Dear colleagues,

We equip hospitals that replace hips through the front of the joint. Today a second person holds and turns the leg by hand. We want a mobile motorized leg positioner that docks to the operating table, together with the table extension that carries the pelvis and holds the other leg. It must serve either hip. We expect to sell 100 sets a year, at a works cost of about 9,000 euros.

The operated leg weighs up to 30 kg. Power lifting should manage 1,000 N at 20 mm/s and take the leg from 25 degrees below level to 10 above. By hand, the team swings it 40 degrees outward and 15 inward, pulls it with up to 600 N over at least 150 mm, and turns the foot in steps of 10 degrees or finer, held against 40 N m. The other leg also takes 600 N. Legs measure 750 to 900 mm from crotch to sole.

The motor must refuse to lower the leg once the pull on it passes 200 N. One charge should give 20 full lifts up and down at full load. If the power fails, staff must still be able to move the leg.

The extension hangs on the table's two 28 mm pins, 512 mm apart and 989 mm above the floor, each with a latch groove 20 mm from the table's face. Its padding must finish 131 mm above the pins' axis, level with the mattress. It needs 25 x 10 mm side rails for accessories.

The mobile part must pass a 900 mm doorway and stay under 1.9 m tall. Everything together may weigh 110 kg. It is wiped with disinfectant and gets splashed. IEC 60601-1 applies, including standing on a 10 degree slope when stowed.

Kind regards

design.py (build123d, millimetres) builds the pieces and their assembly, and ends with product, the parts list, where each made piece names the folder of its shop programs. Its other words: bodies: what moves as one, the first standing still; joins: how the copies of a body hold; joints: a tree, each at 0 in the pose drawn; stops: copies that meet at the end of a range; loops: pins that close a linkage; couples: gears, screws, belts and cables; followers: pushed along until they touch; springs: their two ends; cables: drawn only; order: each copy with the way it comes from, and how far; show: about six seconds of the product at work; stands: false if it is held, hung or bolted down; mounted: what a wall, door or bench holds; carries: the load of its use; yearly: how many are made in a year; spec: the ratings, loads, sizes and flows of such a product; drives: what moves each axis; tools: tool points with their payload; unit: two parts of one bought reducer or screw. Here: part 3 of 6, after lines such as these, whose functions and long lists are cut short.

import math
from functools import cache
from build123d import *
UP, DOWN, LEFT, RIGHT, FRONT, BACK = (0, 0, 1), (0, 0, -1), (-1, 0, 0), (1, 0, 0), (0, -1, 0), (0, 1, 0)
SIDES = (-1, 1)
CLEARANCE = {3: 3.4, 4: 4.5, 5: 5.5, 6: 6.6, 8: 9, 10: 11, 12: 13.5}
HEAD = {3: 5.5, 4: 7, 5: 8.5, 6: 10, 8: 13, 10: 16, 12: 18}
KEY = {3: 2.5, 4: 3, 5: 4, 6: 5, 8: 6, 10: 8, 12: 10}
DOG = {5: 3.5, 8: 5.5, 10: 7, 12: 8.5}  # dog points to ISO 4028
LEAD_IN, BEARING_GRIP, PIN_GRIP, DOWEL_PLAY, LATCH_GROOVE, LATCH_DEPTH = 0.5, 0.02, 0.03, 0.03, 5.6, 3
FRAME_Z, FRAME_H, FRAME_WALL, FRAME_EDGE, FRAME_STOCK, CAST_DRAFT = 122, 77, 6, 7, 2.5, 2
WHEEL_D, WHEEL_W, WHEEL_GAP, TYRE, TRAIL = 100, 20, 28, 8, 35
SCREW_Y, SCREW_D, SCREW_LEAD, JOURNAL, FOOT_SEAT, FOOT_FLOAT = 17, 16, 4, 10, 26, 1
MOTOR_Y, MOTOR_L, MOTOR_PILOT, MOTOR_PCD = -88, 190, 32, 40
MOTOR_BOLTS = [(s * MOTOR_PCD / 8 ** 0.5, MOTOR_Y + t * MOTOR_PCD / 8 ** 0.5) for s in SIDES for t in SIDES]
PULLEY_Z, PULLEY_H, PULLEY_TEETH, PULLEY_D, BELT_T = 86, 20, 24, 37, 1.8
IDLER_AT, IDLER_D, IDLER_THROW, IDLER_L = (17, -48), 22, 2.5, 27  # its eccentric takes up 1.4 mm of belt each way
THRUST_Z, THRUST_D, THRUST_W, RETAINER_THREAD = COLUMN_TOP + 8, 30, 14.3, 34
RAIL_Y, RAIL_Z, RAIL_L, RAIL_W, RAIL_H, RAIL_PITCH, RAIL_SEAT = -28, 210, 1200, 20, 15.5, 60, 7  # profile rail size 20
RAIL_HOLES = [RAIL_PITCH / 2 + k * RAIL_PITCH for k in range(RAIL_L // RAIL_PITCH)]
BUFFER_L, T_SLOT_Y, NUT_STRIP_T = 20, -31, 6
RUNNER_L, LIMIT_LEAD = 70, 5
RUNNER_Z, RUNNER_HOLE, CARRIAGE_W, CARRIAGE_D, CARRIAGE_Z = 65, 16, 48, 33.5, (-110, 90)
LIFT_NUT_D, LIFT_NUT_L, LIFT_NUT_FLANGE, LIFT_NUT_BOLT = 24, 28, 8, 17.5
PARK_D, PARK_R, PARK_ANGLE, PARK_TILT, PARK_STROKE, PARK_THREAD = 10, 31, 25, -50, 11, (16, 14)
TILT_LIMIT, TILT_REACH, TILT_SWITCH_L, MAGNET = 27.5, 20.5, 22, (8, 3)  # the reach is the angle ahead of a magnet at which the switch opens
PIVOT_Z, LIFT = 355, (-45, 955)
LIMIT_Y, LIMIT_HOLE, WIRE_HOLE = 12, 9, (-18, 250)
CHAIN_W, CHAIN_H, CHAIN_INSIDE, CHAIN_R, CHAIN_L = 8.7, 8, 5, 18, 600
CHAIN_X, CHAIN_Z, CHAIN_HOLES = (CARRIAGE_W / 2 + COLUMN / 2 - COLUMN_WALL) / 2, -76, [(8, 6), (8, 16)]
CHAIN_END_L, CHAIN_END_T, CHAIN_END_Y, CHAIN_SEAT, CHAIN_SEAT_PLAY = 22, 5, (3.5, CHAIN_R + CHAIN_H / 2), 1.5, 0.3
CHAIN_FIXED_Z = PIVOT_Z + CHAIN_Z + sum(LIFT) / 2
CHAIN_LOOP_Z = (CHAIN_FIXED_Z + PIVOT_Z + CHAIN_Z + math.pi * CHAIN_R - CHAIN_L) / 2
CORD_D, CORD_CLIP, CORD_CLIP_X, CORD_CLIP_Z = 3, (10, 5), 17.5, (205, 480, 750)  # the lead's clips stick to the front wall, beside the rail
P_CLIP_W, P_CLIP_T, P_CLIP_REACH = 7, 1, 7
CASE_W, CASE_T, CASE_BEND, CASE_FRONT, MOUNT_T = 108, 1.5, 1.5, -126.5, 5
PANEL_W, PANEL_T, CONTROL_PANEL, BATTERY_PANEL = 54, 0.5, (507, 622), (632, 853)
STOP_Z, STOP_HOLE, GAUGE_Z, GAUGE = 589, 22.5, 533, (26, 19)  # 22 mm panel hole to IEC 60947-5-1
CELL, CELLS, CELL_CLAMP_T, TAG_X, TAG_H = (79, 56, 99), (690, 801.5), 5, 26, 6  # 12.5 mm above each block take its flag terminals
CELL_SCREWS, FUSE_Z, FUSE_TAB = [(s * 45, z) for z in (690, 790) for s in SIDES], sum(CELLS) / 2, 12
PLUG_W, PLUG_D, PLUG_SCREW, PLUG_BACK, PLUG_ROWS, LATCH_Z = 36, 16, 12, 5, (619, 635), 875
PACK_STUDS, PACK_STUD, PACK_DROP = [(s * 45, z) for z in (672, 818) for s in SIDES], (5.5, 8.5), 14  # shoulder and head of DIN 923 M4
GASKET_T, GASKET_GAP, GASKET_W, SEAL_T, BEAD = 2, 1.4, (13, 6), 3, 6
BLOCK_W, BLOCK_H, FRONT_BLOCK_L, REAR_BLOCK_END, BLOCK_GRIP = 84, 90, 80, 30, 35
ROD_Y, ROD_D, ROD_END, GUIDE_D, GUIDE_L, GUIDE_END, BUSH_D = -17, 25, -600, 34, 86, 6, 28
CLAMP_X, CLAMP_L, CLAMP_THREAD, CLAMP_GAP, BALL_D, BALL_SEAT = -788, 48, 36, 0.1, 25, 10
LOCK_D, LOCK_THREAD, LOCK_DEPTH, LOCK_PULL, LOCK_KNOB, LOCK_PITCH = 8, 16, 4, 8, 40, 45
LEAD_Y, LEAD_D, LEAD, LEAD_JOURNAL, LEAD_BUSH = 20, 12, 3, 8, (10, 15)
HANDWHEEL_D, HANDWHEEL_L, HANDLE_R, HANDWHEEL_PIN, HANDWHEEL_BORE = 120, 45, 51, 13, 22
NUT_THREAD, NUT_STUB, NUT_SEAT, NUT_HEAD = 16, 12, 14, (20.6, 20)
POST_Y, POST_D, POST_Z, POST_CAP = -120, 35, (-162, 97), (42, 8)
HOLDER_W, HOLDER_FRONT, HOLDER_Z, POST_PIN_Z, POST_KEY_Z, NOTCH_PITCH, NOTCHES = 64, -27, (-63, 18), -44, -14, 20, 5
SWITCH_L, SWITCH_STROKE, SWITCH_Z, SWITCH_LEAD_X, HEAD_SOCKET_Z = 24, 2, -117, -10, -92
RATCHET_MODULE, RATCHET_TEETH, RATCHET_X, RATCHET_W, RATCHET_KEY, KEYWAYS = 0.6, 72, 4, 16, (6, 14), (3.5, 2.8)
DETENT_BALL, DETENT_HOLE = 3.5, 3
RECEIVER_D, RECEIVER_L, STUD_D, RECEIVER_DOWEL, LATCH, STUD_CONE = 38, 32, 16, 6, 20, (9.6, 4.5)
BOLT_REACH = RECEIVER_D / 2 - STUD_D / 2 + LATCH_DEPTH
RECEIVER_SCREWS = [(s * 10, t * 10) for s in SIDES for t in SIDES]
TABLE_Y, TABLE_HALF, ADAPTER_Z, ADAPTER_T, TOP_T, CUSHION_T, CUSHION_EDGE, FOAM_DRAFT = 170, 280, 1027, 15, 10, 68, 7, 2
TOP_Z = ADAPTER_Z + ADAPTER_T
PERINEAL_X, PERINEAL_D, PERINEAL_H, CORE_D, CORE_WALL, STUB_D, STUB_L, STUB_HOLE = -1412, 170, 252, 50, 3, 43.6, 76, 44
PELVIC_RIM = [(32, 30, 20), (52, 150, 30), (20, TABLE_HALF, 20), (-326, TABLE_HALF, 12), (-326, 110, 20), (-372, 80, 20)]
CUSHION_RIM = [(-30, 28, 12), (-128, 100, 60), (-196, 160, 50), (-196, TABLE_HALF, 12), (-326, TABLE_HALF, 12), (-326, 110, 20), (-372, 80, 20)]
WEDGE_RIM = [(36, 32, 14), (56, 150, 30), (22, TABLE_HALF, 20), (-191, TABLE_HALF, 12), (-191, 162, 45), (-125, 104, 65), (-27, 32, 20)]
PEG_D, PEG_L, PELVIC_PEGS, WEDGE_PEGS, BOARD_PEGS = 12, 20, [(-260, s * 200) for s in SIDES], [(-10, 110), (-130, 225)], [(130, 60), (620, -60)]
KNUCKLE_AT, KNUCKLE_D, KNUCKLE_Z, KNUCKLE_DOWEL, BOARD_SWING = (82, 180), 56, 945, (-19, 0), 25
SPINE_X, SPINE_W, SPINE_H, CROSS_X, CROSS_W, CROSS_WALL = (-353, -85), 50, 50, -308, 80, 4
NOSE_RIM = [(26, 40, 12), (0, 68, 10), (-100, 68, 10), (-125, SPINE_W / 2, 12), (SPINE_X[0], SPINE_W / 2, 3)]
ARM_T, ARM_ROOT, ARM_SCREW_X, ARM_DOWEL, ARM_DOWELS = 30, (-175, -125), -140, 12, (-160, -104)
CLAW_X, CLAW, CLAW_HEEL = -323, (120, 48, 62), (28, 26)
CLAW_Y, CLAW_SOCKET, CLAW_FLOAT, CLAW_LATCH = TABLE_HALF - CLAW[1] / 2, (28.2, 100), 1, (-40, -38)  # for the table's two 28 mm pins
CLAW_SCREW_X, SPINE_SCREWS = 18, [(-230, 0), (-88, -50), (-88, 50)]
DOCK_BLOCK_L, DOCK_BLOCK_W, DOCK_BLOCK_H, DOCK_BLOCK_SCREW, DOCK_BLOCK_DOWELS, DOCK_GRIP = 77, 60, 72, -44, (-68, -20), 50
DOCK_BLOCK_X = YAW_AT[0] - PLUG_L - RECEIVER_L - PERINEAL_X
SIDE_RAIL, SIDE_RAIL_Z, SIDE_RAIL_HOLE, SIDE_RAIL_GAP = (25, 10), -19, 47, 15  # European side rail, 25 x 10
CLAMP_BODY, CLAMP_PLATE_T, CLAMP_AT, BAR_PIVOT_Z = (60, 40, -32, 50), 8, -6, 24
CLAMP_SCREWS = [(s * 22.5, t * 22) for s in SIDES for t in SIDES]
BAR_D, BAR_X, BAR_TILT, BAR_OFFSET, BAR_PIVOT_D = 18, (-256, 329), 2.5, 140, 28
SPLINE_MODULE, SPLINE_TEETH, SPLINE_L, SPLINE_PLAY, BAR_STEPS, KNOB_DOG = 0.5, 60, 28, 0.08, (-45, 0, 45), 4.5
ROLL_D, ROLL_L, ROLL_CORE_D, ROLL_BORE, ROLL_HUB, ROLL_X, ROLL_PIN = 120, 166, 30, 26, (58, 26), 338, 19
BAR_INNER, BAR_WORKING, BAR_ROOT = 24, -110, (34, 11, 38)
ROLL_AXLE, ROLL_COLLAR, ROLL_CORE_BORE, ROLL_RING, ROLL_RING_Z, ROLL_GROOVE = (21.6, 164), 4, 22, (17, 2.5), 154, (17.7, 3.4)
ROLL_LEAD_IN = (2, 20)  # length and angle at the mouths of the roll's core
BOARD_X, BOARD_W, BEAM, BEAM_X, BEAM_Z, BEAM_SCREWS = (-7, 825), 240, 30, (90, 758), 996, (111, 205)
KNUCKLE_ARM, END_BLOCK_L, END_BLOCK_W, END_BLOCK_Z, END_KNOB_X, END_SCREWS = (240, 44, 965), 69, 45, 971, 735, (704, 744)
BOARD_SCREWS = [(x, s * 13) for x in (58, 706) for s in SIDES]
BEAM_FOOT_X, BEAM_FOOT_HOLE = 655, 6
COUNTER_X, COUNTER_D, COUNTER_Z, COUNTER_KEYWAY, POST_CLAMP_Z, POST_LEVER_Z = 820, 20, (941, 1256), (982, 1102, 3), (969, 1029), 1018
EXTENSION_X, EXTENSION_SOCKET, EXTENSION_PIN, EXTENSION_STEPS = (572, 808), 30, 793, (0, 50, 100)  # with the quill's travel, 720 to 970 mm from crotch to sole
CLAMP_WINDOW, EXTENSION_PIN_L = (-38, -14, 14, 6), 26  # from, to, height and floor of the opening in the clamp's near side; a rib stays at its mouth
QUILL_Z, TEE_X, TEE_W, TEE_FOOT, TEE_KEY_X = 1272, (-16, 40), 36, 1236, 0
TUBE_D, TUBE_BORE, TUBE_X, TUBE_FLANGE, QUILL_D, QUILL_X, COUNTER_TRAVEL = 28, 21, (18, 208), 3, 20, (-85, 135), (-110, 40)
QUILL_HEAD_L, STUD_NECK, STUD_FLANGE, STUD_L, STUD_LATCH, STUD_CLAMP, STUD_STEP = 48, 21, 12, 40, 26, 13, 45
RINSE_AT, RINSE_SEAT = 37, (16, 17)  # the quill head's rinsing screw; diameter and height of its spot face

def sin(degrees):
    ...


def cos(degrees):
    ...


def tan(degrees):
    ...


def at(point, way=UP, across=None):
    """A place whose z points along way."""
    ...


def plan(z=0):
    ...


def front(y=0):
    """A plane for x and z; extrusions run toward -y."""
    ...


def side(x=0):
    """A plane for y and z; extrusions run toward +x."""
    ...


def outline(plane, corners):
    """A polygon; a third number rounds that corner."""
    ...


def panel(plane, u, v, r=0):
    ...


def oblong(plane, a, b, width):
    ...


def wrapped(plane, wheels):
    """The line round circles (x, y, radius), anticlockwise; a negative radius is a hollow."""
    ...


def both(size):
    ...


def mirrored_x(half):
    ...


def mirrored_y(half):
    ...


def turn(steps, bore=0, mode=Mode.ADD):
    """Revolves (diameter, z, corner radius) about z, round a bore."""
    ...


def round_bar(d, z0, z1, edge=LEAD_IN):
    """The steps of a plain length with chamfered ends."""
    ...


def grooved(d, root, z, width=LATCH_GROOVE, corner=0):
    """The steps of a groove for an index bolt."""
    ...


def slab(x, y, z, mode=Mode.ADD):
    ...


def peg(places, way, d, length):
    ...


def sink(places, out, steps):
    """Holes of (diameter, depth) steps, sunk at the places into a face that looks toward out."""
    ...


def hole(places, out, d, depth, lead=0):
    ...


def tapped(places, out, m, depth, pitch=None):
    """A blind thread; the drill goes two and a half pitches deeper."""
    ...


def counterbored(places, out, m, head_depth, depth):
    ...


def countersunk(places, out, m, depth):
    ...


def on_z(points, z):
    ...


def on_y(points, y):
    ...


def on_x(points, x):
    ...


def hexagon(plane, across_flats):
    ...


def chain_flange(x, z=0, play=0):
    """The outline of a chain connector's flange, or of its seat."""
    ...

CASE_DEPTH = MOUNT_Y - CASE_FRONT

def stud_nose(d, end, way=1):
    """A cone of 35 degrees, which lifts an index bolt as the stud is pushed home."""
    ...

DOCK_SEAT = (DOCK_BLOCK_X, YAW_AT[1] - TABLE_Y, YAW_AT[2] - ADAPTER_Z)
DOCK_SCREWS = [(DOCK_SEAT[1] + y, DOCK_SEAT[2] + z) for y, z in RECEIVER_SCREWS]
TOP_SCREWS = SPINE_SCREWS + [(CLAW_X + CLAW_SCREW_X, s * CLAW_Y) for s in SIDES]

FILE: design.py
TOP_PEGS = PELVIC_PEGS + [(x, s * y) for s in SIDES for x, y in WEDGE_PEGS]


def make_cross_tube():
    """Welded between the spine and a claw, where it takes the set's overhang in torsion"""
    length = TABLE_HALF - CLAW[1] - SPINE_W / 2
    with BuildPart() as part:
        slab(both(CROSS_W), both(length), both(SPINE_H))
        slab(both(CROSS_W - 2 * CROSS_WALL), both(length), both(SPINE_H - 2 * CROSS_WALL), Mode.SUBTRACT)
    return part.part


def make_spine():
    """Its flat nose carries the perineal post, and has a seat for the dock block on each side; the leg board's arm fits either flank"""
    seats, flank = [s * DOCK_SEAT[1] for s in SIDES], lambda x: (x, SPINE_W / 2, -ARM_T / 2)
    with BuildPart() as part:
        extrude(outline(plan(), mirrored_y(NOSE_RIM)), ADAPTER_T)
        extrude(panel(plan(), SPINE_X, both(SPINE_W), 3), ADAPTER_T - SPINE_H)
        extrude(panel(plan(ADAPTER_T - SPINE_H), (SPINE_X[0] + 10, ARM_ROOT[0] - 5), both(SPINE_W - 16), 9), SPINE_H - ADAPTER_T, mode=Mode.SUBTRACT)
        countersunk([(0, 0, 0)], DOWN, 12, ADAPTER_T)
        hole(on_z(SPINE_SCREWS, ADAPTER_T), UP, 6, ADAPTER_T)
        hole([(DOCK_BLOCK_SCREW, y, 0) for y in seats], DOWN, 8, ADAPTER_T)
        for x, d in zip(DOCK_BLOCK_DOWELS, (5.05, 5.2)):  # one dowel of a pair locates, the other only clocks
            hole([(x, y, 0) for y in seats], DOWN, d, ADAPTER_T, LEAD_IN)
        hole([flank(ARM_SCREW_X)], BACK, CLEARANCE[10], SPINE_W)
        for x, play in zip(ARM_DOWELS, (DOWEL_PLAY, 0.1)):
            hole([flank(x)], BACK, ARM_DOWEL + play, SPINE_W)
    return part.part


def make_board_arm():
    """Carries the leg board's knuckle. It is alike above and below, and is turned over for the other side"""
    root = lambda x: (x, SPINE_W / 2, -ARM_T / 2)
    with BuildPart() as part:
        extrude(wrapped(plan(-ARM_T), [(*KNUCKLE_AT, KNUCKLE_D / 2), (ARM_ROOT[0] + 10, 45, 10), (ARM_ROOT[0] + 10, 0, 10), (ARM_ROOT[1] - 10, 0, 10)]), ARM_T)
        split(bisect_by=front(SPINE_W / 2), keep=Keep.BOTTOM)
        tapped([root(ARM_SCREW_X)], FRONT, 10, 23)
        hole([root(x) for x in ARM_DOWELS], FRONT, ARM_DOWEL - PIN_GRIP, 20.5)
        hole(on_z([KNUCKLE_AT], 0), UP, 12, ARM_T)
        with BuildSketch():  # the knuckle's dowel ends the leg board's swing in this slot
            with BuildLine(mode=Mode.PRIVATE):
                swing = CenterArc(KNUCKLE_AT, -KNUCKLE_DOWEL[0], 180, BOARD_SWING)
            SlotArc(swing, 8.1)
        extrude(amount=-ARM_T, mode=Mode.SUBTRACT)
    return part.part

def claw():
    """Slides on one of the table's two pins, where an index bolt latches it, and carries a length of side rail."""
    half, (_, width, low), (heel, top) = CLAW[0] / 2, CLAW, CLAW_HEEL
    extrude(outline(front(width / 2), [(-half, -low, 6), (half, -low, 16), (half, ADAPTER_T), (heel - half, ADAPTER_T, 5.5), (heel - half, top, 3), (-half, top, 3)]), width)
    tapped([(CLAW_SCREW_X, 0, ADAPTER_T)], UP, 6, 12)
    for face in SIDES:
        sink([(s * SIDE_RAIL_HOLE, face * width / 2, SIDE_RAIL_Z) for s in SIDES], (0, face, 0), [(6, 0), (6, 16.5), (5, 16.5), (5, width / 2)])
    hole(on_y([CLAW_LATCH], width / 2), BACK, 10, width)


def make_table_claw():
    """Its round socket locates the set. Both sockets are cut in the welded frame, in one set-up"""
    with BuildPart() as part:
        claw()
        hole([(-CLAW[0] / 2, 0, CLAW_LATCH[1])], LEFT, *CLAW_SOCKET, 1)
    return part.part


def make_slotted_claw():
    """Its oblong socket takes up the error in the pitch of the table's pins"""
    with BuildPart() as part:
        claw()
        extrude(oblong(side(-CLAW[0] / 2), (-CLAW_FLOAT, CLAW_LATCH[1]), (CLAW_FLOAT, CLAW_LATCH[1]), CLAW_SOCKET[0]), CLAW_SOCKET[1], mode=Mode.SUBTRACT)
    return part.part


def make_dock_block():
    back, y = DOCK_BLOCK_X - DOCK_BLOCK_L, DOCK_SEAT[1]
    with BuildPart() as part:
        extrude(panel(plan(), (back, DOCK_BLOCK_X), (y - DOCK_BLOCK_W / 2, y + DOCK_BLOCK_W / 2), 8), -DOCK_BLOCK_H)
        counterbored(on_x(DOCK_SCREWS, back), LEFT, 5, DOCK_BLOCK_L - DOCK_GRIP, DOCK_BLOCK_L)
        hole([(DOCK_BLOCK_SCREW, y, 0)], UP, CLEARANCE[8], DOCK_BLOCK_H)
        hole([(x, y, 0) for x in DOCK_BLOCK_DOWELS], UP, 5 - PIN_GRIP, 10.5)
    return part.part


def make_pelvic_plate():
    with BuildPart() as part:
        extrude(outline(plan(), mirrored_y(PELVIC_RIM)), TOP_T)
        countersunk(on_z(TOP_SCREWS, TOP_T), UP, 6, TOP_T)
        hole([(0, 0, TOP_T)], UP, STUB_HOLE, TOP_T)
        hole(on_z(TOP_PEGS, TOP_T), UP, 6, TOP_T)
    return part.part


def cushion(corners, pegs):
    with BuildPart() as part:
        extrude(outline(plan(), corners), CUSHION_T, taper=FOAM_DRAFT)
        fillet(part.faces().sort_by(Axis.Z)[-1].edges(), CUSHION_EDGE)
        hole(on_z(pegs, 0), DOWN, PEG_D - 0.5, PEG_L + 1)
    return part.part


def make_pelvic_cushion():
    return cushion(mirrored_y(CUSHION_RIM), PELVIC_PEGS)


def make_far_wedge():
    return cushion(WEDGE_RIM, WEDGE_PEGS)


def make_near_wedge():
    with BuildPart() as part:
        add(mirror(cushion(WEDGE_RIM, WEDGE_PEGS), Plane.XZ, mode=Mode.PRIVATE))
    return part.part


def make_post_stub():
    """Stays on the spine, below the cushions' surface, when the perineal post is lifted off"""
    with BuildPart() as part:
        turn([(STUB_D - 1, 0), (STUB_D, LEAD_IN), (STUB_D, STUB_L - 3), (STUB_D - 3, STUB_L)])
        tapped([(0, 0, 0)], DOWN, 12, 28)
    return part.part


CORE_L = CUSHION_T + PERINEAL_H - 10


def make_perineal_core():
    with BuildPart() as part:
        turn([(CORE_D, 0), (CORE_D, CORE_L)], bore=CORE_D - 2 * CORE_WALL)
    return part.part


def foam_roll(d, length, bore):
    with BuildPart() as part:
        turn([(d, 0, CUSHION_EDGE), (d, length, CUSHION_EDGE)], bore=bore)
    return part.part


def make_perineal_roll():
    return foam_roll(PERINEAL_D, PERINEAL_H, CORE_D - 1)


# ---------------------------------------------------------------- thigh roll
def make_side_rail():
    with BuildPart() as part:
        slab(both(CLAW[0]), both(SIDE_RAIL[0]), (0, SIDE_RAIL[1]))
        countersunk([(s * SIDE_RAIL_HOLE, 0, SIDE_RAIL[1]) for s in SIDES], UP, 6, SIDE_RAIL[1])
    return part.part


def serration(play=0, turned=0):
    """The corners of the bar pivot's spline, with a gap on the x axis."""
    r, step, addendum = SPLINE_MODULE * SPLINE_TEETH / 2, 360 / SPLINE_TEETH, SPLINE_MODULE
    half = lambda rise: step / 4 + math.degrees((play - rise * tan(20)) / r)
    root, tip = -1.25 * addendum + 4 * play, addendum + 2 * play
    return [((r + rise) * cos(a), (r + rise) * sin(a)) for k in range(SPLINE_TEETH) for s, rise in ((-1, root), (-1, tip), (1, tip), (1, root)) for a in [turned + (k + 0.5) * step + s * half(rise)]]


CLAMP_FACE = CLAMP_BODY[1] - SIDE_RAIL[1] + 0.4


def make_rail_clamp(broached=True):
    """z = 0 lies on the side rail's face; the groove is shallower than the rail, so that the screws squeeze it."""
    width, depth, low, top = CLAMP_BODY
    with BuildPart() as part:
        extrude(panel(plan(CLAMP_FACE - depth), both(width), (low, top), 7), depth)
        slab(both(width), both(SIDE_RAIL[0] + 0.3), (CLAMP_FACE - depth, 0), Mode.SUBTRACT)
        counterbored(on_z(CLAMP_SCREWS, CLAMP_FACE), UP, 6, CLAMP_FACE - 17, depth)
        hole([(0, BAR_PIVOT_Z, CLAMP_FACE)], UP, SPLINE_MODULE * (SPLINE_TEETH - 2), depth)
        if broached:
            extrude(outline(Plane((0, BAR_PIVOT_Z, CLAMP_FACE - depth)), serration(SPLINE_PLAY, BAR_TILT)), depth, mode=Mode.SUBTRACT)
        hole([(0, top, CLAMP_FACE - SPLINE_L / 2)], BACK, 10, top - BAR_PIVOT_Z)
    return part.part


def make_clamp_plate():
    with BuildPart() as part:
        extrude(panel(plan(), both(CLAMP_BODY[0]), both(-2 * CLAMP_BODY[2]), 7), CLAMP_PLATE_T)
        hole(on_z(CLAMP_SCREWS, CLAMP_PLATE_T), UP, 6, CLAMP_PLATE_T)
    return part.part


def make_bar_pivot():
    """Its spline sets the roll's height in steps of 6 degrees: the index bolt is pulled, and the pivot drawn out, turned and pushed home."""
    end = BAR_OFFSET + 20
    with BuildPart() as part:
        extrude(outline(plan(), serration()), -SPLINE_L)
        d, start, top = BAR_ROOT  # a collar round the inner hole, clear of the hob
        turn([(BAR_PIVOT_D, 0), (BAR_PIVOT_D, start), (d, start), (d, top), (BAR_PIVOT_D, top + 3), (BAR_PIVOT_D, end - 1), (BAR_PIVOT_D - 2, end)])
        turn([(2 * BAR_PIVOT_D, z - SPLINE_L / 2) for z in both(LATCH_GROOVE)], bore=2 * (CLAMP_BODY[3] - BAR_PIVOT_Z - BOLT_REACH), mode=Mode.SUBTRACT)
        hole([(BAR_PIVOT_D / 2, 0, BAR_OFFSET)], RIGHT, BAR_D + 0.25, BAR_PIVOT_D)
        hole([(0, 0, end)], UP, 10, end - BAR_OFFSET)
        hole([(d / 2, 0, BAR_INNER)], RIGHT, BAR_D + 0.25, d)
        sink([(0, -d / 2, BAR_INNER)], FRONT, [(6.1, 0), (6.1, d / 2), (6, d / 2), (6, d)])
    return part.part


def make_roll_bar():
    with BuildPart() as part:
        peg([(BAR_X[0], 0, 0)], RIGHT, BAR_D, BAR_X[1] - BAR_X[0])
        hole([(ROLL_X - ROLL_PIN, 0, BAR_D / 2)], UP, 5, BAR_D)
        hole([(x, 0, BAR_D / 2) for x in BAR_STEPS], UP, DOG[10] + 0.2, KNOB_DOG + 0.5)  # for the star knob's dog
        hole([(BAR_WORKING, -BAR_D / 2, 0)], FRONT, 6.1, BAR_D)  # for the inner hole's thumb screw
    return part.part


def make_roll_hub():
    d, t = ROLL_HUB
    with BuildPart() as part:
        turn(round_bar(d, -t / 2, t / 2, 1.5))
        countersunk([(0, 0, t / 2)], UP, 8, t)
        hole([(-d / 2, 0, 0)], LEFT, BAR_D + 0.25, d / 2 - ROLL_X + BAR_X[1] + 0.5)
        hole([(-ROLL_PIN, 0, t / 2)], UP, 5, t)
    return part.part


def make_roll_axle():
    """The O-ring in its groove grips the core wherever that is set"""
    d, length = ROLL_AXLE
    with BuildPart() as part:
        turn([*round_bar(ROLL_CORE_D, 0, ROLL_COLLAR), (d, ROLL_COLLAR), *grooved(d, ROLL_GROOVE[0], ROLL_RING_Z, ROLL_GROOVE[1]), (d, length - 1), (d - 2, length)])
        tapped([(0, 0, 0)], DOWN, 8, 26)
    return part.part


def make_roll_core():
    """Either mouth leads in over the axle's O-ring"""
    length, angle = ROLL_LEAD_IN
    mouth = ROLL_CORE_BORE + 2 * length * tan(angle)
    with BuildPart() as part:
        turn([(mouth, 0), (ROLL_CORE_D, 0), (ROLL_CORE_D, ROLL_L), (mouth, ROLL_L), (ROLL_CORE_BORE, ROLL_L - length), (ROLL_CORE_BORE, length)], bore=None)
    return part.part


def make_thigh_roll():
    return foam_roll(ROLL_D, ROLL_L, ROLL_BORE)


# ---------------------------------------------------------------- leg board: the origin lies on the floor under its knuckle
KNUCKLE_TOP, KNUCKLE_GRIP = ADAPTER_Z - ARM_T, 26


def make_board_knuckle():
    """Turns on its screw, which clamps it: the board is swung out before the other leg is brought across under it."""
    (length, width, low), top = KNUCKLE_ARM, BEAM_Z + BEAM / 2
    with BuildPart() as part:
        peg([(0, 0, KNUCKLE_Z)], UP, KNUCKLE_D, ADAPTER_Z - KNUCKLE_Z)
        slab((0, length), both(width), (low, top))
        fillet(part.edges().filter_by(Axis.Z).filter_by_position(Axis.X, 5, KNUCKLE_D / 2 - 5), 11)
        slab(both(KNUCKLE_D + 4), both(KNUCKLE_D + 4), (KNUCKLE_TOP, ADAPTER_Z), Mode.SUBTRACT)
        slab((BOARD_SCREWS[0][0] - 10, BOARD_SCREWS[0][0] + 14), both(width), (top, TOP_Z))
        extrude(panel(plan(top), (BEAM_X[0] - 9, length + 20), (-BEAM / 2, BEAM / 2 + 0.2), 8.5), -BEAM, mode=Mode.SUBTRACT)
        sink([(0, 0, KNUCKLE_Z)], DOWN, [(HEAD[12] + 1, 0), (HEAD[12] + 1, KNUCKLE_TOP - KNUCKLE_Z - KNUCKLE_GRIP), (12.2, KNUCKLE_TOP - KNUCKLE_Z - KNUCKLE_GRIP), (12.2, KNUCKLE_TOP - KNUCKLE_Z)])
        hole(on_z([KNUCKLE_DOWEL], KNUCKLE_TOP), UP, 8 - PIN_GRIP, 14.5)
        tapped(on_z(BOARD_SCREWS[:2], TOP_Z), UP, 6, 16.5)
        hole([(x, -width / 2, BEAM_Z) for x in BEAM_SCREWS], FRONT, CLEARANCE[8], width / 2)
    return part.part


def make_board_beam():
    """The extension bar slides in its end, and hands it the counter-traction's moment."""
    with BuildPart() as part:
        slab(BEAM_X, both(BEAM), both(BEAM))
        tapped([(x, -BEAM / 2, 0) for x in BEAM_SCREWS], FRONT, 8, 15)
        hole([(BEAM_X[1], 0, 0)], RIGHT, COUNTER_D + 0.25, BEAM_X[1] - EXTENSION_X[0], LEAD_IN)
        hole([(END_KNOB_X, -BEAM / 2, 0)], FRONT, 10.2, BEAM / 2)
        hole([(x, BEAM / 2, 0) for x in END_SCREWS], BACK, 4, BEAM / 2)
        hole([(BEAM_FOOT_X, 0, -BEAM / 2)], DOWN, BEAM_FOOT_HOLE, BEAM / 2)
    return part.part


def make_beam_block():
    """A saddle on the beam's end: it carries the board, and the star knob's thread."""
    half = END_BLOCK_W / 2
    with BuildPart() as part:
        extrude(panel(front(half), (BEAM_X[1] - END_BLOCK_L, BEAM_X[1]), (END_BLOCK_Z, TOP_Z), 3), END_BLOCK_W)
        slab(BEAM_X, (-BEAM / 2 - 0.2, BEAM / 2), (END_BLOCK_Z, BEAM_Z + BEAM / 2), Mode.SUBTRACT)
        hole([(END_KNOB_X, -half, BEAM_Z)], FRONT, 10, half)
        countersunk([(x, half, BEAM_Z) for x in END_SCREWS], BACK, 4, half)
        tapped(on_z(BOARD_SCREWS[2:], TOP_Z), UP, 6, 16.5)
    return part.part


def board_plan(inset=0):
    notch = COUNTER_X - 20
    return mirrored_y([(BOARD_X[0] + inset, inset - BOARD_W / 2, 14), (BOARD_X[1] - inset, inset - BOARD_W / 2, 14), (BOARD_X[1] - inset, -22, 10), (notch, -22, 14)])


def make_leg_board():
    with BuildPart() as part:
        extrude(outline(plan(), board_plan()), TOP_T)
        countersunk(on_z(BOARD_SCREWS, TOP_T), UP, 6, TOP_T)
        hole(on_z(BOARD_PEGS, TOP_T), UP, 6, TOP_T)
    return part.part


def make_board_cushion():
    end = BOARD_X[1] + 10
    with BuildPart() as part:
        add(cushion(board_plan(1), BOARD_PEGS))
        extrude(outline(front(BOARD_W), [(end - 200, CUSHION_T + 20), (end - 200, CUSHION_T + 0.5), (end - 80, CUSHION_T + 0.5, 150), (end, CUSHION_T - 32), (end, CUSHION_T + 20)]), 2 * BOARD_W, mode=Mode.SUBTRACT)
    return part.part


def make_extension_bar():
    with BuildPart() as part:
        turn(round_bar(COUNTER_D, 0, EXTENSION_X[1] - EXTENSION_X[0]))
        hole([(0, COUNTER_D / 2, EXTENSION_PIN - EXTENSION_X[0])], BACK, 5, COUNTER_D)
        hole([(0, -COUNTER_D / 2, END_KNOB_X - EXTENSION_X[0] - step) for step in EXTENSION_STEPS], FRONT, DOG[10] + 0.2, KNOB_DOG + 0.5)  # for the star knob's dog
    return part.part


def make_post_clamp():
    """The origin lies on the counter post, at the height of the extension bar, which is pressed in and pinned."""
    back, half = EXTENSION_X[1] - COUNTER_X - EXTENSION_SOCKET, TEE_W / 2
    low, top = (z - BEAM_Z for z in POST_CLAMP_Z)
    with BuildPart() as part:
        extrude(outline(front(half), [(back, -half, 2), (-half, low, 4), (half + 2, low, 3), (half + 2, top, 3), (-half + 2, top, 3), (-half + 2, half + 1, 5.5), (back, half + 1, 2)]), TEE_W)
        hole([(0, 0, top)], UP, COUNTER_D + 0.25, top - low, LEAD_IN)
        hole([(back, 0, 0)], LEFT, COUNTER_D - PIN_GRIP, EXTENSION_SOCKET + 0.5, LEAD_IN)
        hole([(EXTENSION_PIN - COUNTER_X, half, 0)], BACK, 5, TEE_W)
        hole([(half + 2, 0, POST_LEVER_Z - BEAM_Z)], RIGHT, 8, half + 2)
        hole([(0, -half, POST_LEVER_Z - BEAM_Z)], FRONT, 8, half)
        extrude(panel(front(-CLAMP_WINDOW[3]), CLAMP_WINDOW[:2], both(CLAMP_WINDOW[2]), 3), half, mode=Mode.SUBTRACT)
    return part.part


def make_counter_post():
    """A keyway keeps the boot in line at every height."""
    length, (low, top, depth) = COUNTER_Z[1] - COUNTER_Z[0], COUNTER_KEYWAY
    with BuildPart() as part:
        peg([(0, 0, 0)], UP, COUNTER_D, length)
        hole([(0, COUNTER_D / 2, length - 10)], BACK, 5, COUNTER_D)
        extrude(oblong(front(-COUNTER_D / 2), (0, low - COUNTER_Z[0]), (0, top - COUNTER_Z[0]), DOG[8] + 0.1), -depth - 0.3, mode=Mode.SUBTRACT)
    return part.part


# ---------------------------------------------------------------- counter-traction: the origin lies on the quill, above the post
def make_quill_guide():
    half, foot = TEE_W / 2, TEE_FOOT - QUILL_Z
    with BuildPart() as part:
        extrude(outline(front(half), [(TEE_X[0], foot, 3), (TEE_X[1] - 8, foot, 3), (TEE_X[1], -half, 3), (TEE_X[1], half + 1, 3), (TEE_X[0], half + 1, 3)]), TEE_W)
        sink([(TEE_X[1], 0, 0)], RIGHT, [(TUBE_D + 1.2, 0), (TUBE_D + 0.2, LEAD_IN), (TUBE_D + 0.2, TEE_X[1] - TUBE_X[0]), (QUILL_D + 0.25, TEE_X[1] - TUBE_X[0]), (QUILL_D + 0.25, TEE_X[1] - TEE_X[0])])
        hole([(0, 0, foot)], DOWN, COUNTER_D + 0.25, COUNTER_Z[1] - TEE_FOOT, LEAD_IN)
        hole([(0, half, COUNTER_Z[1] - 10 - QUILL_Z)], BACK, 5, TEE_W)
        hole([(TEE_KEY_X, half, 0)], BACK, 8, half)
        hole([(TUBE_X[0] + 11, half, 0)], BACK, 5, half)
    return part.part


def make_spindle_tube():
    with BuildPart() as part:
        turn([(TUBE_D, 0), (TUBE_D, TUBE_X[1] - TUBE_X[0])], bore=TUBE_BORE)
    return part.part


def make_tube_bush():
    with BuildPart() as part:
        turn([(TUBE_BORE - 2, -12), (TUBE_BORE - 0.2, -11), (TUBE_BORE - 0.2, 0), (TUBE_D, 0), (TUBE_D, TUBE_FLANGE - LEAD_IN), (TUBE_D - 1, TUBE_FLANGE)], bore=LEAD_JOURNAL + 0.1)
    return part.part


def make_quill():
    length, key = QUILL_X[1] - QUILL_X[0], TEE_KEY_X - QUILL_X[0]
    with BuildPart() as part:
        turn([(QUILL_D, 0), (QUILL_D, length)], bore=NUT_THREAD - 1)
        hole([(0, 0, 0)], DOWN, NUT_THREAD, NUT_SEAT)
        hole([(0, 0, length)], UP, NUT_THREAD, NUT_SEAT)
        extrude(oblong(front(QUILL_D / 2), (0, key - COUNTER_TRAVEL[1]), (0, key - COUNTER_TRAVEL[0]), DOG[8] + 0.1), QUILL_D / 4, mode=Mode.SUBTRACT)
    return part.part


def make_quill_head():
    """Its mouth lies at the origin. An index bolt keeps the boot's stud in, the dog of a thumb screw sets its turn."""
    with BuildPart() as part:
        turn([*round_bar(RECEIVER_D, 0, QUILL_HEAD_L, 1), (NUT_THREAD - 1.6, QUILL_HEAD_L), (NUT_THREAD - 1.6, QUILL_HEAD_L + 2.5), (NUT_THREAD, QUILL_HEAD_L + 2.5), (NUT_THREAD, QUILL_HEAD_L + NUT_STUB - 1), (NUT_THREAD - 2, QUILL_HEAD_L + NUT_STUB)])
        hole([(0, 0, 0)], DOWN, STUD_D, STUD_L + 2, LEAD_IN)
        hole([(RECEIVER_D / 2, 0, STUD_LATCH)], RIGHT, 10, RECEIVER_D / 2)
        hole([(-RECEIVER_D / 2, 0, STUD_CLAMP)], LEFT, 5, RECEIVER_D / 2)
        sink([(0, -RECEIVER_D / 2, RINSE_AT)], FRONT, [(RINSE_SEAT[0], 0), (RINSE_SEAT[0], RECEIVER_D / 2 - RINSE_SEAT[1]), (8, RECEIVER_D / 2 - RINSE_SEAT[1]), (8, RECEIVER_D / 2)])
    return part.part


STUD_WAYS = [(cos(angle), sin(angle), 0) for angle in range(0, 360, STUD_STEP)]


def make_boot_stud():
    d, groove = STUD_D - 0.06, STUD_NECK + STUD_LATCH
    with BuildPart() as part:
        turn([*round_bar(RECEIVER_D, 0, STUD_FLANGE), (21, STUD_FLANGE), (21, STUD_NECK), (d, STUD_NECK), *grooved(d, d - 2 * LATCH_DEPTH - 0.5, groove), *stud_nose(d, STUD_NECK + STUD_L)])
        hole(on_z(RECEIVER_SCREWS, 0), DOWN, 5, STUD_FLANGE)
        for way in STUD_WAYS:
            hole([(d / 2 * way[0], d / 2 * way[1], STUD_NECK + STUD_CLAMP)], way, DOG[5] + 0.2, 2.2)
    return part.part


# ---------------------------------------------------------------- standard parts
def socket(m, top, depth):
    extrude(hexagon(plan(top), KEY[m]), -depth, mode=Mode.SUBTRACT)


def shank(m, length, dog=0):
    return [(DOG[m], -length), (DOG[m], dog - length), (m, dog - length)] if dog else [(0.76 * m, -length), (m, 0.12 * m - length)]


@cache
def cap_screw(m, length):
    with BuildPart() as part:
        turn([*shank(m, length), (m, 0), (HEAD[m], 0), (HEAD[m], 0.9 * m), (HEAD[m] - 0.2 * m, m)])
        socket(m, m, 0.55 * m)
    return part.part


@cache
def flat_screw(m, length):
    with BuildPart() as part:
        turn([*shank(m, length), (m, -0.62 * m), (2.24 * m, 0)])
        extrude(hexagon(plan(), 0.62 * m), -0.44 * m, mode=Mode.SUBTRACT)
    return part.part


@cache
def button_screw(m, length):
    with BuildPart() as part:
        turn([*shank(m, length), (m, 0), (1.9 * m, 0), (1.9 * m, 0.08 * m), (1.6 * m, 0.33 * m), (0.8 * m, 0.55 * m)])
        extrude(hexagon(plan(0.55 * m), 0.62 * m), -0.4 * m, mode=Mode.SUBTRACT)
    return part.part


@cache
def set_screw(m, length, dog=0):
    with BuildPart() as part:
        turn([*shank(m, length, dog), (m, 0)])
        extrude(hexagon(plan(), m / 2), -0.4 * m, mode=Mode.SUBTRACT)
    return part.part


@cache
def dowel(d, length):
    with BuildPart() as part:
        turn(round_bar(d, 0, length, d / 10))
    return part.part


@cache
def nut(m, across_flats, height):
    with BuildPart() as part:
        extrude(hexagon(plan(), across_flats), height)
        turn([(across_flats, 0), (1.2 * across_flats, 0.06 * across_flats), (1.2 * across_flats, height - 0.06 * across_flats), (across_flats, height)], bore=m, mode=Mode.INTERSECT)
    return part.part


@cache
def locknut():
    with BuildPart() as part:
        add(nut(10, 16, 8.4))
        turn([(15, 8.4), (12.8, 11.4)], bore=10)
    return part.part


@cache
def spring_pin(d, length):
    with BuildPart() as part:
        turn(round_bar(d, 0, length, d / 10), bore=0.6 * d)
    return part.part


@cache
def ring(bore, d, length, flange=None):
    """Washers, sleeves, bearing rings and bushes; a flange (diameter, thickness) lies under z = 0."""
    with BuildPart() as part:
        turn(([(flange[0], -flange[1]), (flange[0], 0)] if flange else []) + [(d, 0), (d, length)], bore=bore)
    return part.part


@cache
def insert(m, length):
    with BuildPart() as part:
        turn([(m + 1, -length), (m + 1, 0)], bore=m)
    return part.part


@cache
def hex_spacer(m, length, stud):
    with BuildPart() as part:
        extrude(hexagon(plan(), HEAD[m]), length)
        peg([(0, 0, 0)], DOWN, m, stud)
        hole([(0, 0, length)], UP, m, min(length - 2, 10))
    return part.part


@cache
def gland():
    with BuildPart() as part:
        turn([(12, -8), (12, 5.5), (16.8, 5.5), (16.8, 17), (12, 22)])
        extrude(hexagon(plan(), 15), 3.5)
        hole([(0, 0, 22)], UP, 7, 30)
    return part.part


# ---------------------------------------------------------------- bought units
CASTOR_NECK = FRAME_Z - 4


def castor_stem():
    with BuildPart() as part:
        turn([(18, 76), (18, 80), (14, 80), (14, CASTOR_NECK), (38, CASTOR_NECK), (38, FRAME_Z), (12, FRAME_Z), (12, FRAME_Z + 20)])
    return part.part


def castor_fork():
    axle, half = (-TRAIL, WHEEL_D / 2), WHEEL_GAP / 2 - 0.5
    with BuildPart() as part:
        turn([(20, 52), (38, 66, 10), (40, CASTOR_NECK - 0.1)])
        for s in SIDES:
            with Locations(at((axle[0], s * half, axle[1]), (0, s, 0))):
                Cylinder(WHEEL_D / 2 + 2, WHEEL_W, align=(Align.CENTER, Align.CENTER, Align.MIN), mode=Mode.SUBTRACT)
        extrude(outline(front(half), [(-62, 30, 14), (-10, 30, 14), (8, 56), (8, 104), (-34, 100, 20), (-62, 84)]), 2 * half)
        sink([(0, 0, CASTOR_NECK)], UP, [(14.1, 0), (14.1, CASTOR_NECK - 80.1), (18.2, CASTOR_NECK - 80.1), (18.2, CASTOR_NECK - 75.9)])
        hole([(axle[0], half, axle[1])], BACK, 10.1, 2 * half)
    return part.part


def castor_pedal():
    with BuildPart() as part:
        extrude(outline(front(12), [(-62, 62), (-62, 82), (-90, 84, 6), (-108, 86, 4), (-108, 70, 4), (-88, 70, 6)]), 24)
    return part.part


def castor_wheels():
    d, gap, end = WHEEL_D - 2 * TYRE, WHEEL_GAP / 2, WHEEL_GAP / 2 + WHEEL_W
    with BuildPart() as part:
        turn([(30, -end - 2), (d, -end), (d, -gap), (10, -gap), (10, gap), (d, gap), (d, end), (30, end + 2)])
    return part.part


def castor_tyre():
    with BuildPart() as part:
        turn([(WHEEL_D, -WHEEL_W / 2, 4), (WHEEL_D, WHEEL_W / 2, 4)], bore=WHEEL_D - 2 * TYRE)
    return part.part


def pulley_seat(end):
    """A flat for the pulley, and the thread of its end screw."""
    slab((JOURNAL / 2 - 1, JOURNAL), both(JOURNAL), (end, end + PULLEY_H - 0.5), Mode.SUBTRACT)
    hole([(0, 0, end)], DOWN, 5, 13)


def gearmotor():
    with BuildPart() as part:
        turn([(MOTOR_PILOT - 0.05, -2), (MOTOR_PILOT - 0.05, 0), (52, 0), (52, 65), (63, 65), (63, MOTOR_L, 3)])
        hole([(0, 0, -2)], DOWN, JOURNAL + 0.1, 32)
        hole([(x, y - MOTOR_Y, 0) for x, y in MOTOR_BOLTS], DOWN, 5, 12)
    return part.part


SHAFT_END = PULLEY_Z + 0.5


def gearmotor_shaft():
    with BuildPart() as part:
        turn(round_bar(JOURNAL, SHAFT_END - FRAME_Z, 29.9))
        pulley_seat(SHAFT_END - FRAME_Z)
    return part.part


def pulley():
    with BuildPart() as part:
        with BuildSketch(plan(1.5)):
            Circle(PULLEY_D / 2)
            with PolarLocations(PULLEY_D / 2 - 0.6, PULLEY_TEETH):
                Circle(1.55, mode=Mode.SUBTRACT)
        extrude(amount=PULLEY_H - 3)
        peg([(0, 0, 0), (0, 0, PULLEY_H - 1.5)], UP, PULLEY_D + 4.5, 1.5)
        with BuildSketch():
            Circle(JOURNAL / 2)
            split(bisect_by=side(JOURNAL / 2 - 1), keep=Keep.BOTTOM)
        extrude(amount=PULLEY_H, mode=Mode.SUBTRACT)
    return part.part


def belt():
    loop = lambda off: wrapped(plan(), [(0, SCREW_Y, PULLEY_D / 2 + off), (0, MOTOR_Y, PULLEY_D / 2 + off), (*IDLER_AT, off - BELT_T - IDLER_D / 2 - 0.02)])
    with BuildPart() as part:
        extrude(loop(BELT_T), 15)
        extrude(loop(0.02), 15, mode=Mode.SUBTRACT)
    return part.part


def idler_eccentric():
    """Hangs from the housing's roof at z = 0; a spanner turns it before its screw is tightened."""
    with BuildPart() as part:
        turn([(14, -IDLER_L), (14, -7), (18, -7), (18, 0)])
        extrude(hexagon(plan(-IDLER_L), 17), 2.3)
        hole([(0, -IDLER_THROW, 0)], UP, CLEARANCE[6], IDLER_L)
    return part.part


def idler_roller():
    with BuildPart() as part:
        turn(round_bar(IDLER_D, 2.5 - IDLER_L, -7.2), bore=14.06)
    return part.part


def lift_screw():
    top = THRUST_Z + THRUST_W + 12
    with BuildPart() as part:
        turn([(JOURNAL - 1, SHAFT_END), (JOURNAL, SHAFT_END + LEAD_IN), (JOURNAL, 138), (SCREW_D, 146), (SCREW_D, THRUST_Z), (JOURNAL, THRUST_Z), (JOURNAL, top)])
        extrude(hexagon(plan(top), 7), 8)
        pulley_seat(SHAFT_END)
    return part.part


def lift_nut():
    with BuildPart() as part:
        extrude(panel(plan(), both(CARRIAGE_W - 2), both(28), 8), -LIFT_NUT_FLANGE)
        peg([(0, 0, 0)], UP, LIFT_NUT_D - 0.05, LIFT_NUT_L)
        hole([(0, 0, LIFT_NUT_L)], UP, SCREW_D + 0.1, LIFT_NUT_L + LIFT_NUT_FLANGE)
        hole([(s * LIFT_NUT_BOLT, 0, 0) for s in SIDES], UP, CLEARANCE[5], LIFT_NUT_FLANGE)
        hole([(0, s * 10.4, -LIFT_NUT_FLANGE) for s in SIDES], DOWN, 3, 6)
    return part.part


def safety_nut():
    """It runs unloaded on the screw's thread, 2 mm under the lift nut, whose holes its two pins follow."""
    with BuildPart() as part:
        turn([(LIFT_NUT_D, -17), (LIFT_NUT_D, -2)], bore=SCREW_D + 0.1)
        peg([(0, s * 10.4, -2) for s in SIDES], UP, 3, 7)
    return part.part


def rail_section(z, play=0):
    half = RAIL_W / 2 + play
    return outline(plan(z), mirrored_x([(half, -play), (half, 5), (half - 2, 7), (half - 2, 10), (half, 12), (half, RAIL_H + play)]))


def rail():
    with BuildPart() as part:
        extrude(rail_section(0), RAIL_L)
        counterbored([(0, RAIL_H, z) for z in RAIL_HOLES], BACK, 5, RAIL_H - RAIL_SEAT, RAIL_H)
    return part.part


def runner():
    with BuildPart() as part:
        extrude(panel(plan(-RUNNER_L / 2), both(42), (6, -RAIL_Y), 1), RUNNER_L)
        extrude(rail_section(-RUNNER_L / 2, 0.04), RUNNER_L, mode=Mode.SUBTRACT)
        hole([(s * RUNNER_HOLE, -RAIL_Y, t * RUNNER_HOLE) for s in SIDES for t in SIDES], BACK, 5, 8)
    return part.part


def buffer():
    with BuildPart() as part:
        extrude(panel(front(24), both(30), both(BUFFER_L), 3), 24)
        counterbored([(0, 24, 0)], BACK, 5, 24 - RAIL_SEAT, 24)
    return part.part


def limit_switch():
    with BuildPart() as part:
        extrude(panel(side(), both(15), both(32), 2), 7)
        hole([(0, 0, s * LIMIT_HOLE) for s in SIDES], LEFT, 3, 7)
    return part.part

def energy_chain():
    """The origin lies in the middle of its loop."""
    fixed, moving = CHAIN_FIXED_Z - CHAIN_LOOP_Z, PIVOT_Z + CHAIN_Z - CHAIN_LOOP_Z
    with BuildPart() as part:
        for width, height, mode in ((CHAIN_W, CHAIN_H, Mode.ADD), (CHAIN_INSIDE, CHAIN_INSIDE, Mode.SUBTRACT)):
            run = (CHAIN_R - height / 2, CHAIN_R + height / 2)
            revolve(panel(plan(), both(width), run), Axis.X, -180, mode=mode)
            slab(both(width), run, (0, moving), mode)
            slab(both(width), [-y for y in run], (0, fixed), mode)
    return part.part


def chain_end(bore, seat=0):
    """An end connector, in which the lead is tied down, with a flange to one side."""
    face, run = CARRIAGE_W / 2 - CHAIN_X - seat, [CHAIN_R + y for y in both(CHAIN_H)]
    with BuildPart() as part:
        slab(both(CHAIN_W), run, (0, CHAIN_END_L))
        extrude(chain_flange(face), CHAIN_END_T + seat)
        slab(both(CHAIN_INSIDE), [CHAIN_R + y for y in both(CHAIN_INSIDE)], (0, CHAIN_END_L), Mode.SUBTRACT)
        hole(on_x(CHAIN_HOLES, face), LEFT, bore, CHAIN_END_T + seat)
    return part.part


def cord_clip(d):
    width, height = CORD_CLIP
    with BuildPart() as part:
        extrude(outline(plan(-width / 2), mirrored_x([(width / 2, 0), (width / 2, 1), (height / 2, 1), (height / 2, height, 2)])), width)
        hole([(0, height / 2, width / 2)], UP, d, width)
    return part.part


def p_clip():
    """The origin lies under its screw."""
    loop = (-P_CLIP_REACH, P_CLIP_W / 2, CORD_D / 2 + P_CLIP_T)
    with BuildPart() as part:
        slab((-P_CLIP_REACH, P_CLIP_W / 2), both(P_CLIP_W), (0, 2 * P_CLIP_T))
        peg([loop], FRONT, CORD_D + 2 * P_CLIP_T, P_CLIP_W)
        hole([loop], BACK, CORD_D, P_CLIP_W)
        hole([(0, 0, 0)], DOWN, CLEARANCE[3], 2 * P_CLIP_T)
    return part.part


def hand_switch():
    with BuildPart() as part:
        slab(both(104), both(50), (0, 26))
        fillet(part.edges().filter_by(Axis.Z), 9)
        fillet(part.faces().sort_by(Axis.Z)[-1].edges(), 4)
        peg([(s * 18, 0, 26) for s in SIDES], UP, 20, 1)
    return part.part


def stop_button():
    with BuildPart() as part:
        turn([(20, -40), (20, -12), (22, -12), (22, 0), (29, 0), (29, 4), (16, 6), (16, 13), (32, 14), (32, 22, 6)])
    return part.part


def charge_gauge():
    width, height = GAUGE[0] - 0.4, GAUGE[1] - 0.4
    with BuildPart() as part:
        extrude(panel(plan(), both(width + 4), both(height + 4), 1.5), 2)
        slab(both(width), both(height), (-24, 0))
        extrude(outline(front(4), mirrored_x([(width / 2 + 0.7, -CASE_T - PANEL_T), (width / 2, -9)])), 8)
    return part.part


def panel_socket():
    with BuildPart() as part:
        extrude(panel(plan(), both(58), both(34), 8), 6)
        peg([(0, 0, 0)], DOWN, 20, 9)
        hole([(0, 0, 6)], UP, 12, 10)
    return part.part


def switch_plug():
    with BuildPart() as part:
        turn([(12, -8), (12, 0), (19, 0), (19, 20, 4), (9, 24), (7, 30)])
    return part.part


def corner_bead():
    """Sealant that closes a corner of the control case from inside. The battery case's corners stay open as its vents"""
    with BuildPart() as part:
        extrude(outline(plan(), [(0, 0), (BEAD, 0), (0, BEAD)]), GASKET_GAP + CASE_T - CASE_DEPTH)
    return part.part


def battery_coupler(way):
    """Half of the battery's blind-mate connector; it mates toward way along y. The pins point up, and the live half has the sockets."""
    face, depth = way * (PLUG_ROWS[1] - PLUG_ROWS[0]) / 2, PLUG_D + (MOUNT_T if way > 0 else 0)
    with BuildPart() as part:
        slab(both(PLUG_W), sorted((face, -way * PLUG_BACK)), (0, depth))
        hole([(s * PLUG_SCREW, 0, 0) for s in SIDES], DOWN, CLEARANCE[4], depth)
        if way > 0:
            peg([(x, face, 6 + MOUNT_T) for x in (-5, 3)], BACK, 3, 7)
        else:
            hole([(x, face, 6) for x in (-5, 3)], FRONT, 3.2, 8)
    return part.part


def pack_stud():
    with BuildPart() as part:
        turn([*shank(4, 6), (4, 0), (PACK_STUD[0], 0), (PACK_STUD[0], MOUNT_T + 0.2), (PACK_STUD[1], MOUNT_T + 0.2), (PACK_STUD[1], MOUNT_T + 2), (PACK_STUD[1] - 1.2, MOUNT_T + 2.6)])
        slab(both(1), both(PACK_STUD[1]), (MOUNT_T + 1.4, MOUNT_T + 2.6), Mode.SUBTRACT)
    return part.part


def fuse_holder():
    """Its origin lies in the hole of its tab."""
    with BuildPart() as part:
        slab(both(34), (-FUSE_TAB - 7, 7 - FUSE_TAB), (0, 11))
        slab(both(10), (7 - FUSE_TAB, 5), (0, 3))
        hole([(0, 0, 0)], DOWN, CLEARANCE[4], 3)
    return part.part


def battery_block():
    with BuildPart() as part:
        extrude(panel(plan(), both(CELL[0]), both(CELL[2]), 3), CELL[1])
        for s in SIDES:
            slab((s * TAG_X - 2.4, s * TAG_X + 2.4), (CELL[2] / 2, CELL[2] / 2 + TAG_H), (CELL[1] - 14, CELL[1] - 13))
    return part.part


def lead_screw(start, end, shoulders):
    """Tr12x3 with plain ends, and a cross hole for the handwheel's pin."""
    with BuildPart() as part:
        tip = [(LEAD_JOURNAL - 0.04, start), (LEAD_JOURNAL - 0.04, shoulders[0])] if start < shoulders[0] else []
        turn([*tip, (LEAD_D, shoulders[0]), (LEAD_D, shoulders[1]), (LEAD_JOURNAL - 0.04, shoulders[1]), (LEAD_JOURNAL - 0.04, end + HANDWHEEL_BORE)])
        hole([(0, LEAD_JOURNAL / 2, end + HANDWHEEL_PIN)], BACK, 3, LEAD_JOURNAL)
    return part.part


def lead_nut():
    with BuildPart() as part:
        turn([(NUT_HEAD[0], -NUT_HEAD[1]), (NUT_HEAD[0], 0), (NUT_THREAD, 0), (NUT_THREAD, NUT_STUB)], bore=LEAD_D + 0.1)
    return part.part


def crank_handle():
    with BuildPart() as part:
        turn([(6, -12), (6, 0), (12, 0), (12, 8), (16, 10), (19, 62, 4)])
    return part.part


@cache
def ball_knob(d, m):
    """DIN 319; its flat lies on z = 0."""
    with BuildPart() as part:
        with Locations((0, 0, BALL_SEAT * d / BALL_D)):
            Sphere(d / 2)
        split(bisect_by=Plane.XY, keep=Keep.TOP)
        hole([(0, 0, 0)], DOWN, m, d / 2)
    return part.part


@cache
def index_bolt(reach, thread):
    with BuildPart() as part:
        turn([(4, -reach), (5, LEAD_IN - reach), (5, -thread), (10, -thread), (10, 0), (8, 0), (8, 11), (12, 11), (11, 24, 4), (19, 28), (19, 32, 1.5)])
        extrude(hexagon(plan(), 12), 4)
    return part.part


def plunger_sleeve():
    with BuildPart() as part:
        turn([(10, -12), (10, 0)])
        extrude(hexagon(plan(), 14), 4)
        hole([(0, 0, 4)], UP, 6.06, 16)
    return part.part


def plunger():
    reach = HOLDER_W / 2 - POST_D / 2 + 2.8
    with BuildPart() as part:
        turn([(5, -reach), (6, LEAD_IN - reach), (6, 4), (22, 4), (30, 7), (30, 19, 3)])
    return part.part


def lock_sleeve():
    with BuildPart() as part:
        turn([(LOCK_THREAD, ROD_D / 2 + 1.5 - BLOCK_H / 2), (LOCK_THREAD, 22), (LOCK_THREAD - 2, 24)])
        extrude(hexagon(plan(), 19), 8)
        hole([(0, 0, 24)], UP, LOCK_D + 0.06, BLOCK_H)
    return part.part


def lock_pin():
    with BuildPart() as part:
        turn(round_bar(LOCK_D, ROD_D / 2 - LOCK_DEPTH - BLOCK_H / 2, LOCK_KNOB + 11))
    return part.part


def park_sleeve():
    with BuildPart() as part:
        turn([(PARK_THREAD[0], 2 - PARK_THREAD[1]), (PARK_THREAD[0], 22), (PARK_THREAD[0] - 2, 24)])
        extrude(hexagon(plan(), 19), 8)
        hole([(0, 0, 24)], UP, PARK_D + 0.06, BLOCK_W)
    return part.part


def park_pin():
    knob = 24 + PARK_STROKE
    with BuildPart() as part:
        turn([(PARK_D - 2, -BLOCK_W), (PARK_D, 1 - BLOCK_W), (PARK_D, knob), (18, knob), (17, knob + 10, 4), (31, knob + 15), (31, knob + 21, 2)])
    return part.part


def detent_sleeve():
    with BuildPart() as part:
        turn(round_bar(6, 0, 14))
        hole([(0, 0, 0)], DOWN, DETENT_BALL + 0.06, 6)
        extrude(hexagon(plan(14), 3), -2.5, mode=Mode.SUBTRACT)
    return part.part


def detent_ball():
    with BuildPart() as part:
        Sphere(DETENT_BALL / 2)
    return part.part


@cache
def thumb_screw(m, length, d, dog=0):
    with BuildPart() as part:
        turn([*shank(m, length, dog), (m, 0), (d / 2 + 2, 0), (d / 2 + 2, m), (d, m), (d, m + d / 4, 1)])
    return part.part


def star_knob():
    """The shoulder behind its dog lies at the origin."""
    with BuildPart() as part:
        turn([*shank(10, KNOB_DOG, KNOB_DOG), (10, 16), (18, 16), (18, 24), (32, 27), (32, 38, 3)])
        with Locations((0, 0, 32)):
            with PolarLocations(20, 6):
                Cylinder(6, 16, mode=Mode.SUBTRACT)
    return part.part


def clamp_lever():
    """Its tip lies at the origin."""
    with BuildPart() as part:
        turn([(6, 0), (8, 1), (8, 14), (14, 14), (14, 36, 3)])
        peg([(0, 0, 30)], (cos(50), 0, sin(50)), 7, 48)
    return part.part


def traction_switch():
    with BuildPart() as part:
        turn(round_bar(8, 0, SWITCH_L))
        hole([(0, 0, 0)], DOWN, 3.06, 10)
    return part.part


def traction_switch_plunger():
    with BuildPart() as part:
        turn(round_bar(3, -SWITCH_STROKE, 6))
    return part.part


def tilt_switch():
    with BuildPart() as part:
        turn(round_bar(8, -TILT_SWITCH_L, 0))
    return part.part


def o_ring(bore, cord):
    with BuildPart() as part:
        Torus((bore + cord) / 2, cord / 2)
    return part.part


def spar_socket():
    with BuildPart() as part:
        turn([(12, -8), (12, 0), (13, 0), (13, 8)])
        extrude(hexagon(plan(), 15), 3)
        hole([(0, 0, 8)], UP, 8, 7)
    return part.part


def spar_plug():
    with BuildPart() as part:
        turn([(8, -6), (8, 0), (11, 0), (11, 14, 2), (6, 18), (5, 24)])
    return part.part


def cushion_peg():
    with BuildPart() as part:
        turn([*shank(6, TOP_T - 1), (6, 0), (PEG_D, 0), (PEG_D, PEG_L - 3), (PEG_D - 4, PEG_L)])
        socket(6, PEG_L, 4)
    return part.part


def parallel_key():
    reach = (RATCHET_KEY[1] - RATCHET_KEY[0]) / 2
    with BuildPart() as part:
        extrude(oblong(side(), (0, -reach), (0, reach), RATCHET_KEY[0]), RATCHET_KEY[0])
    return part.part
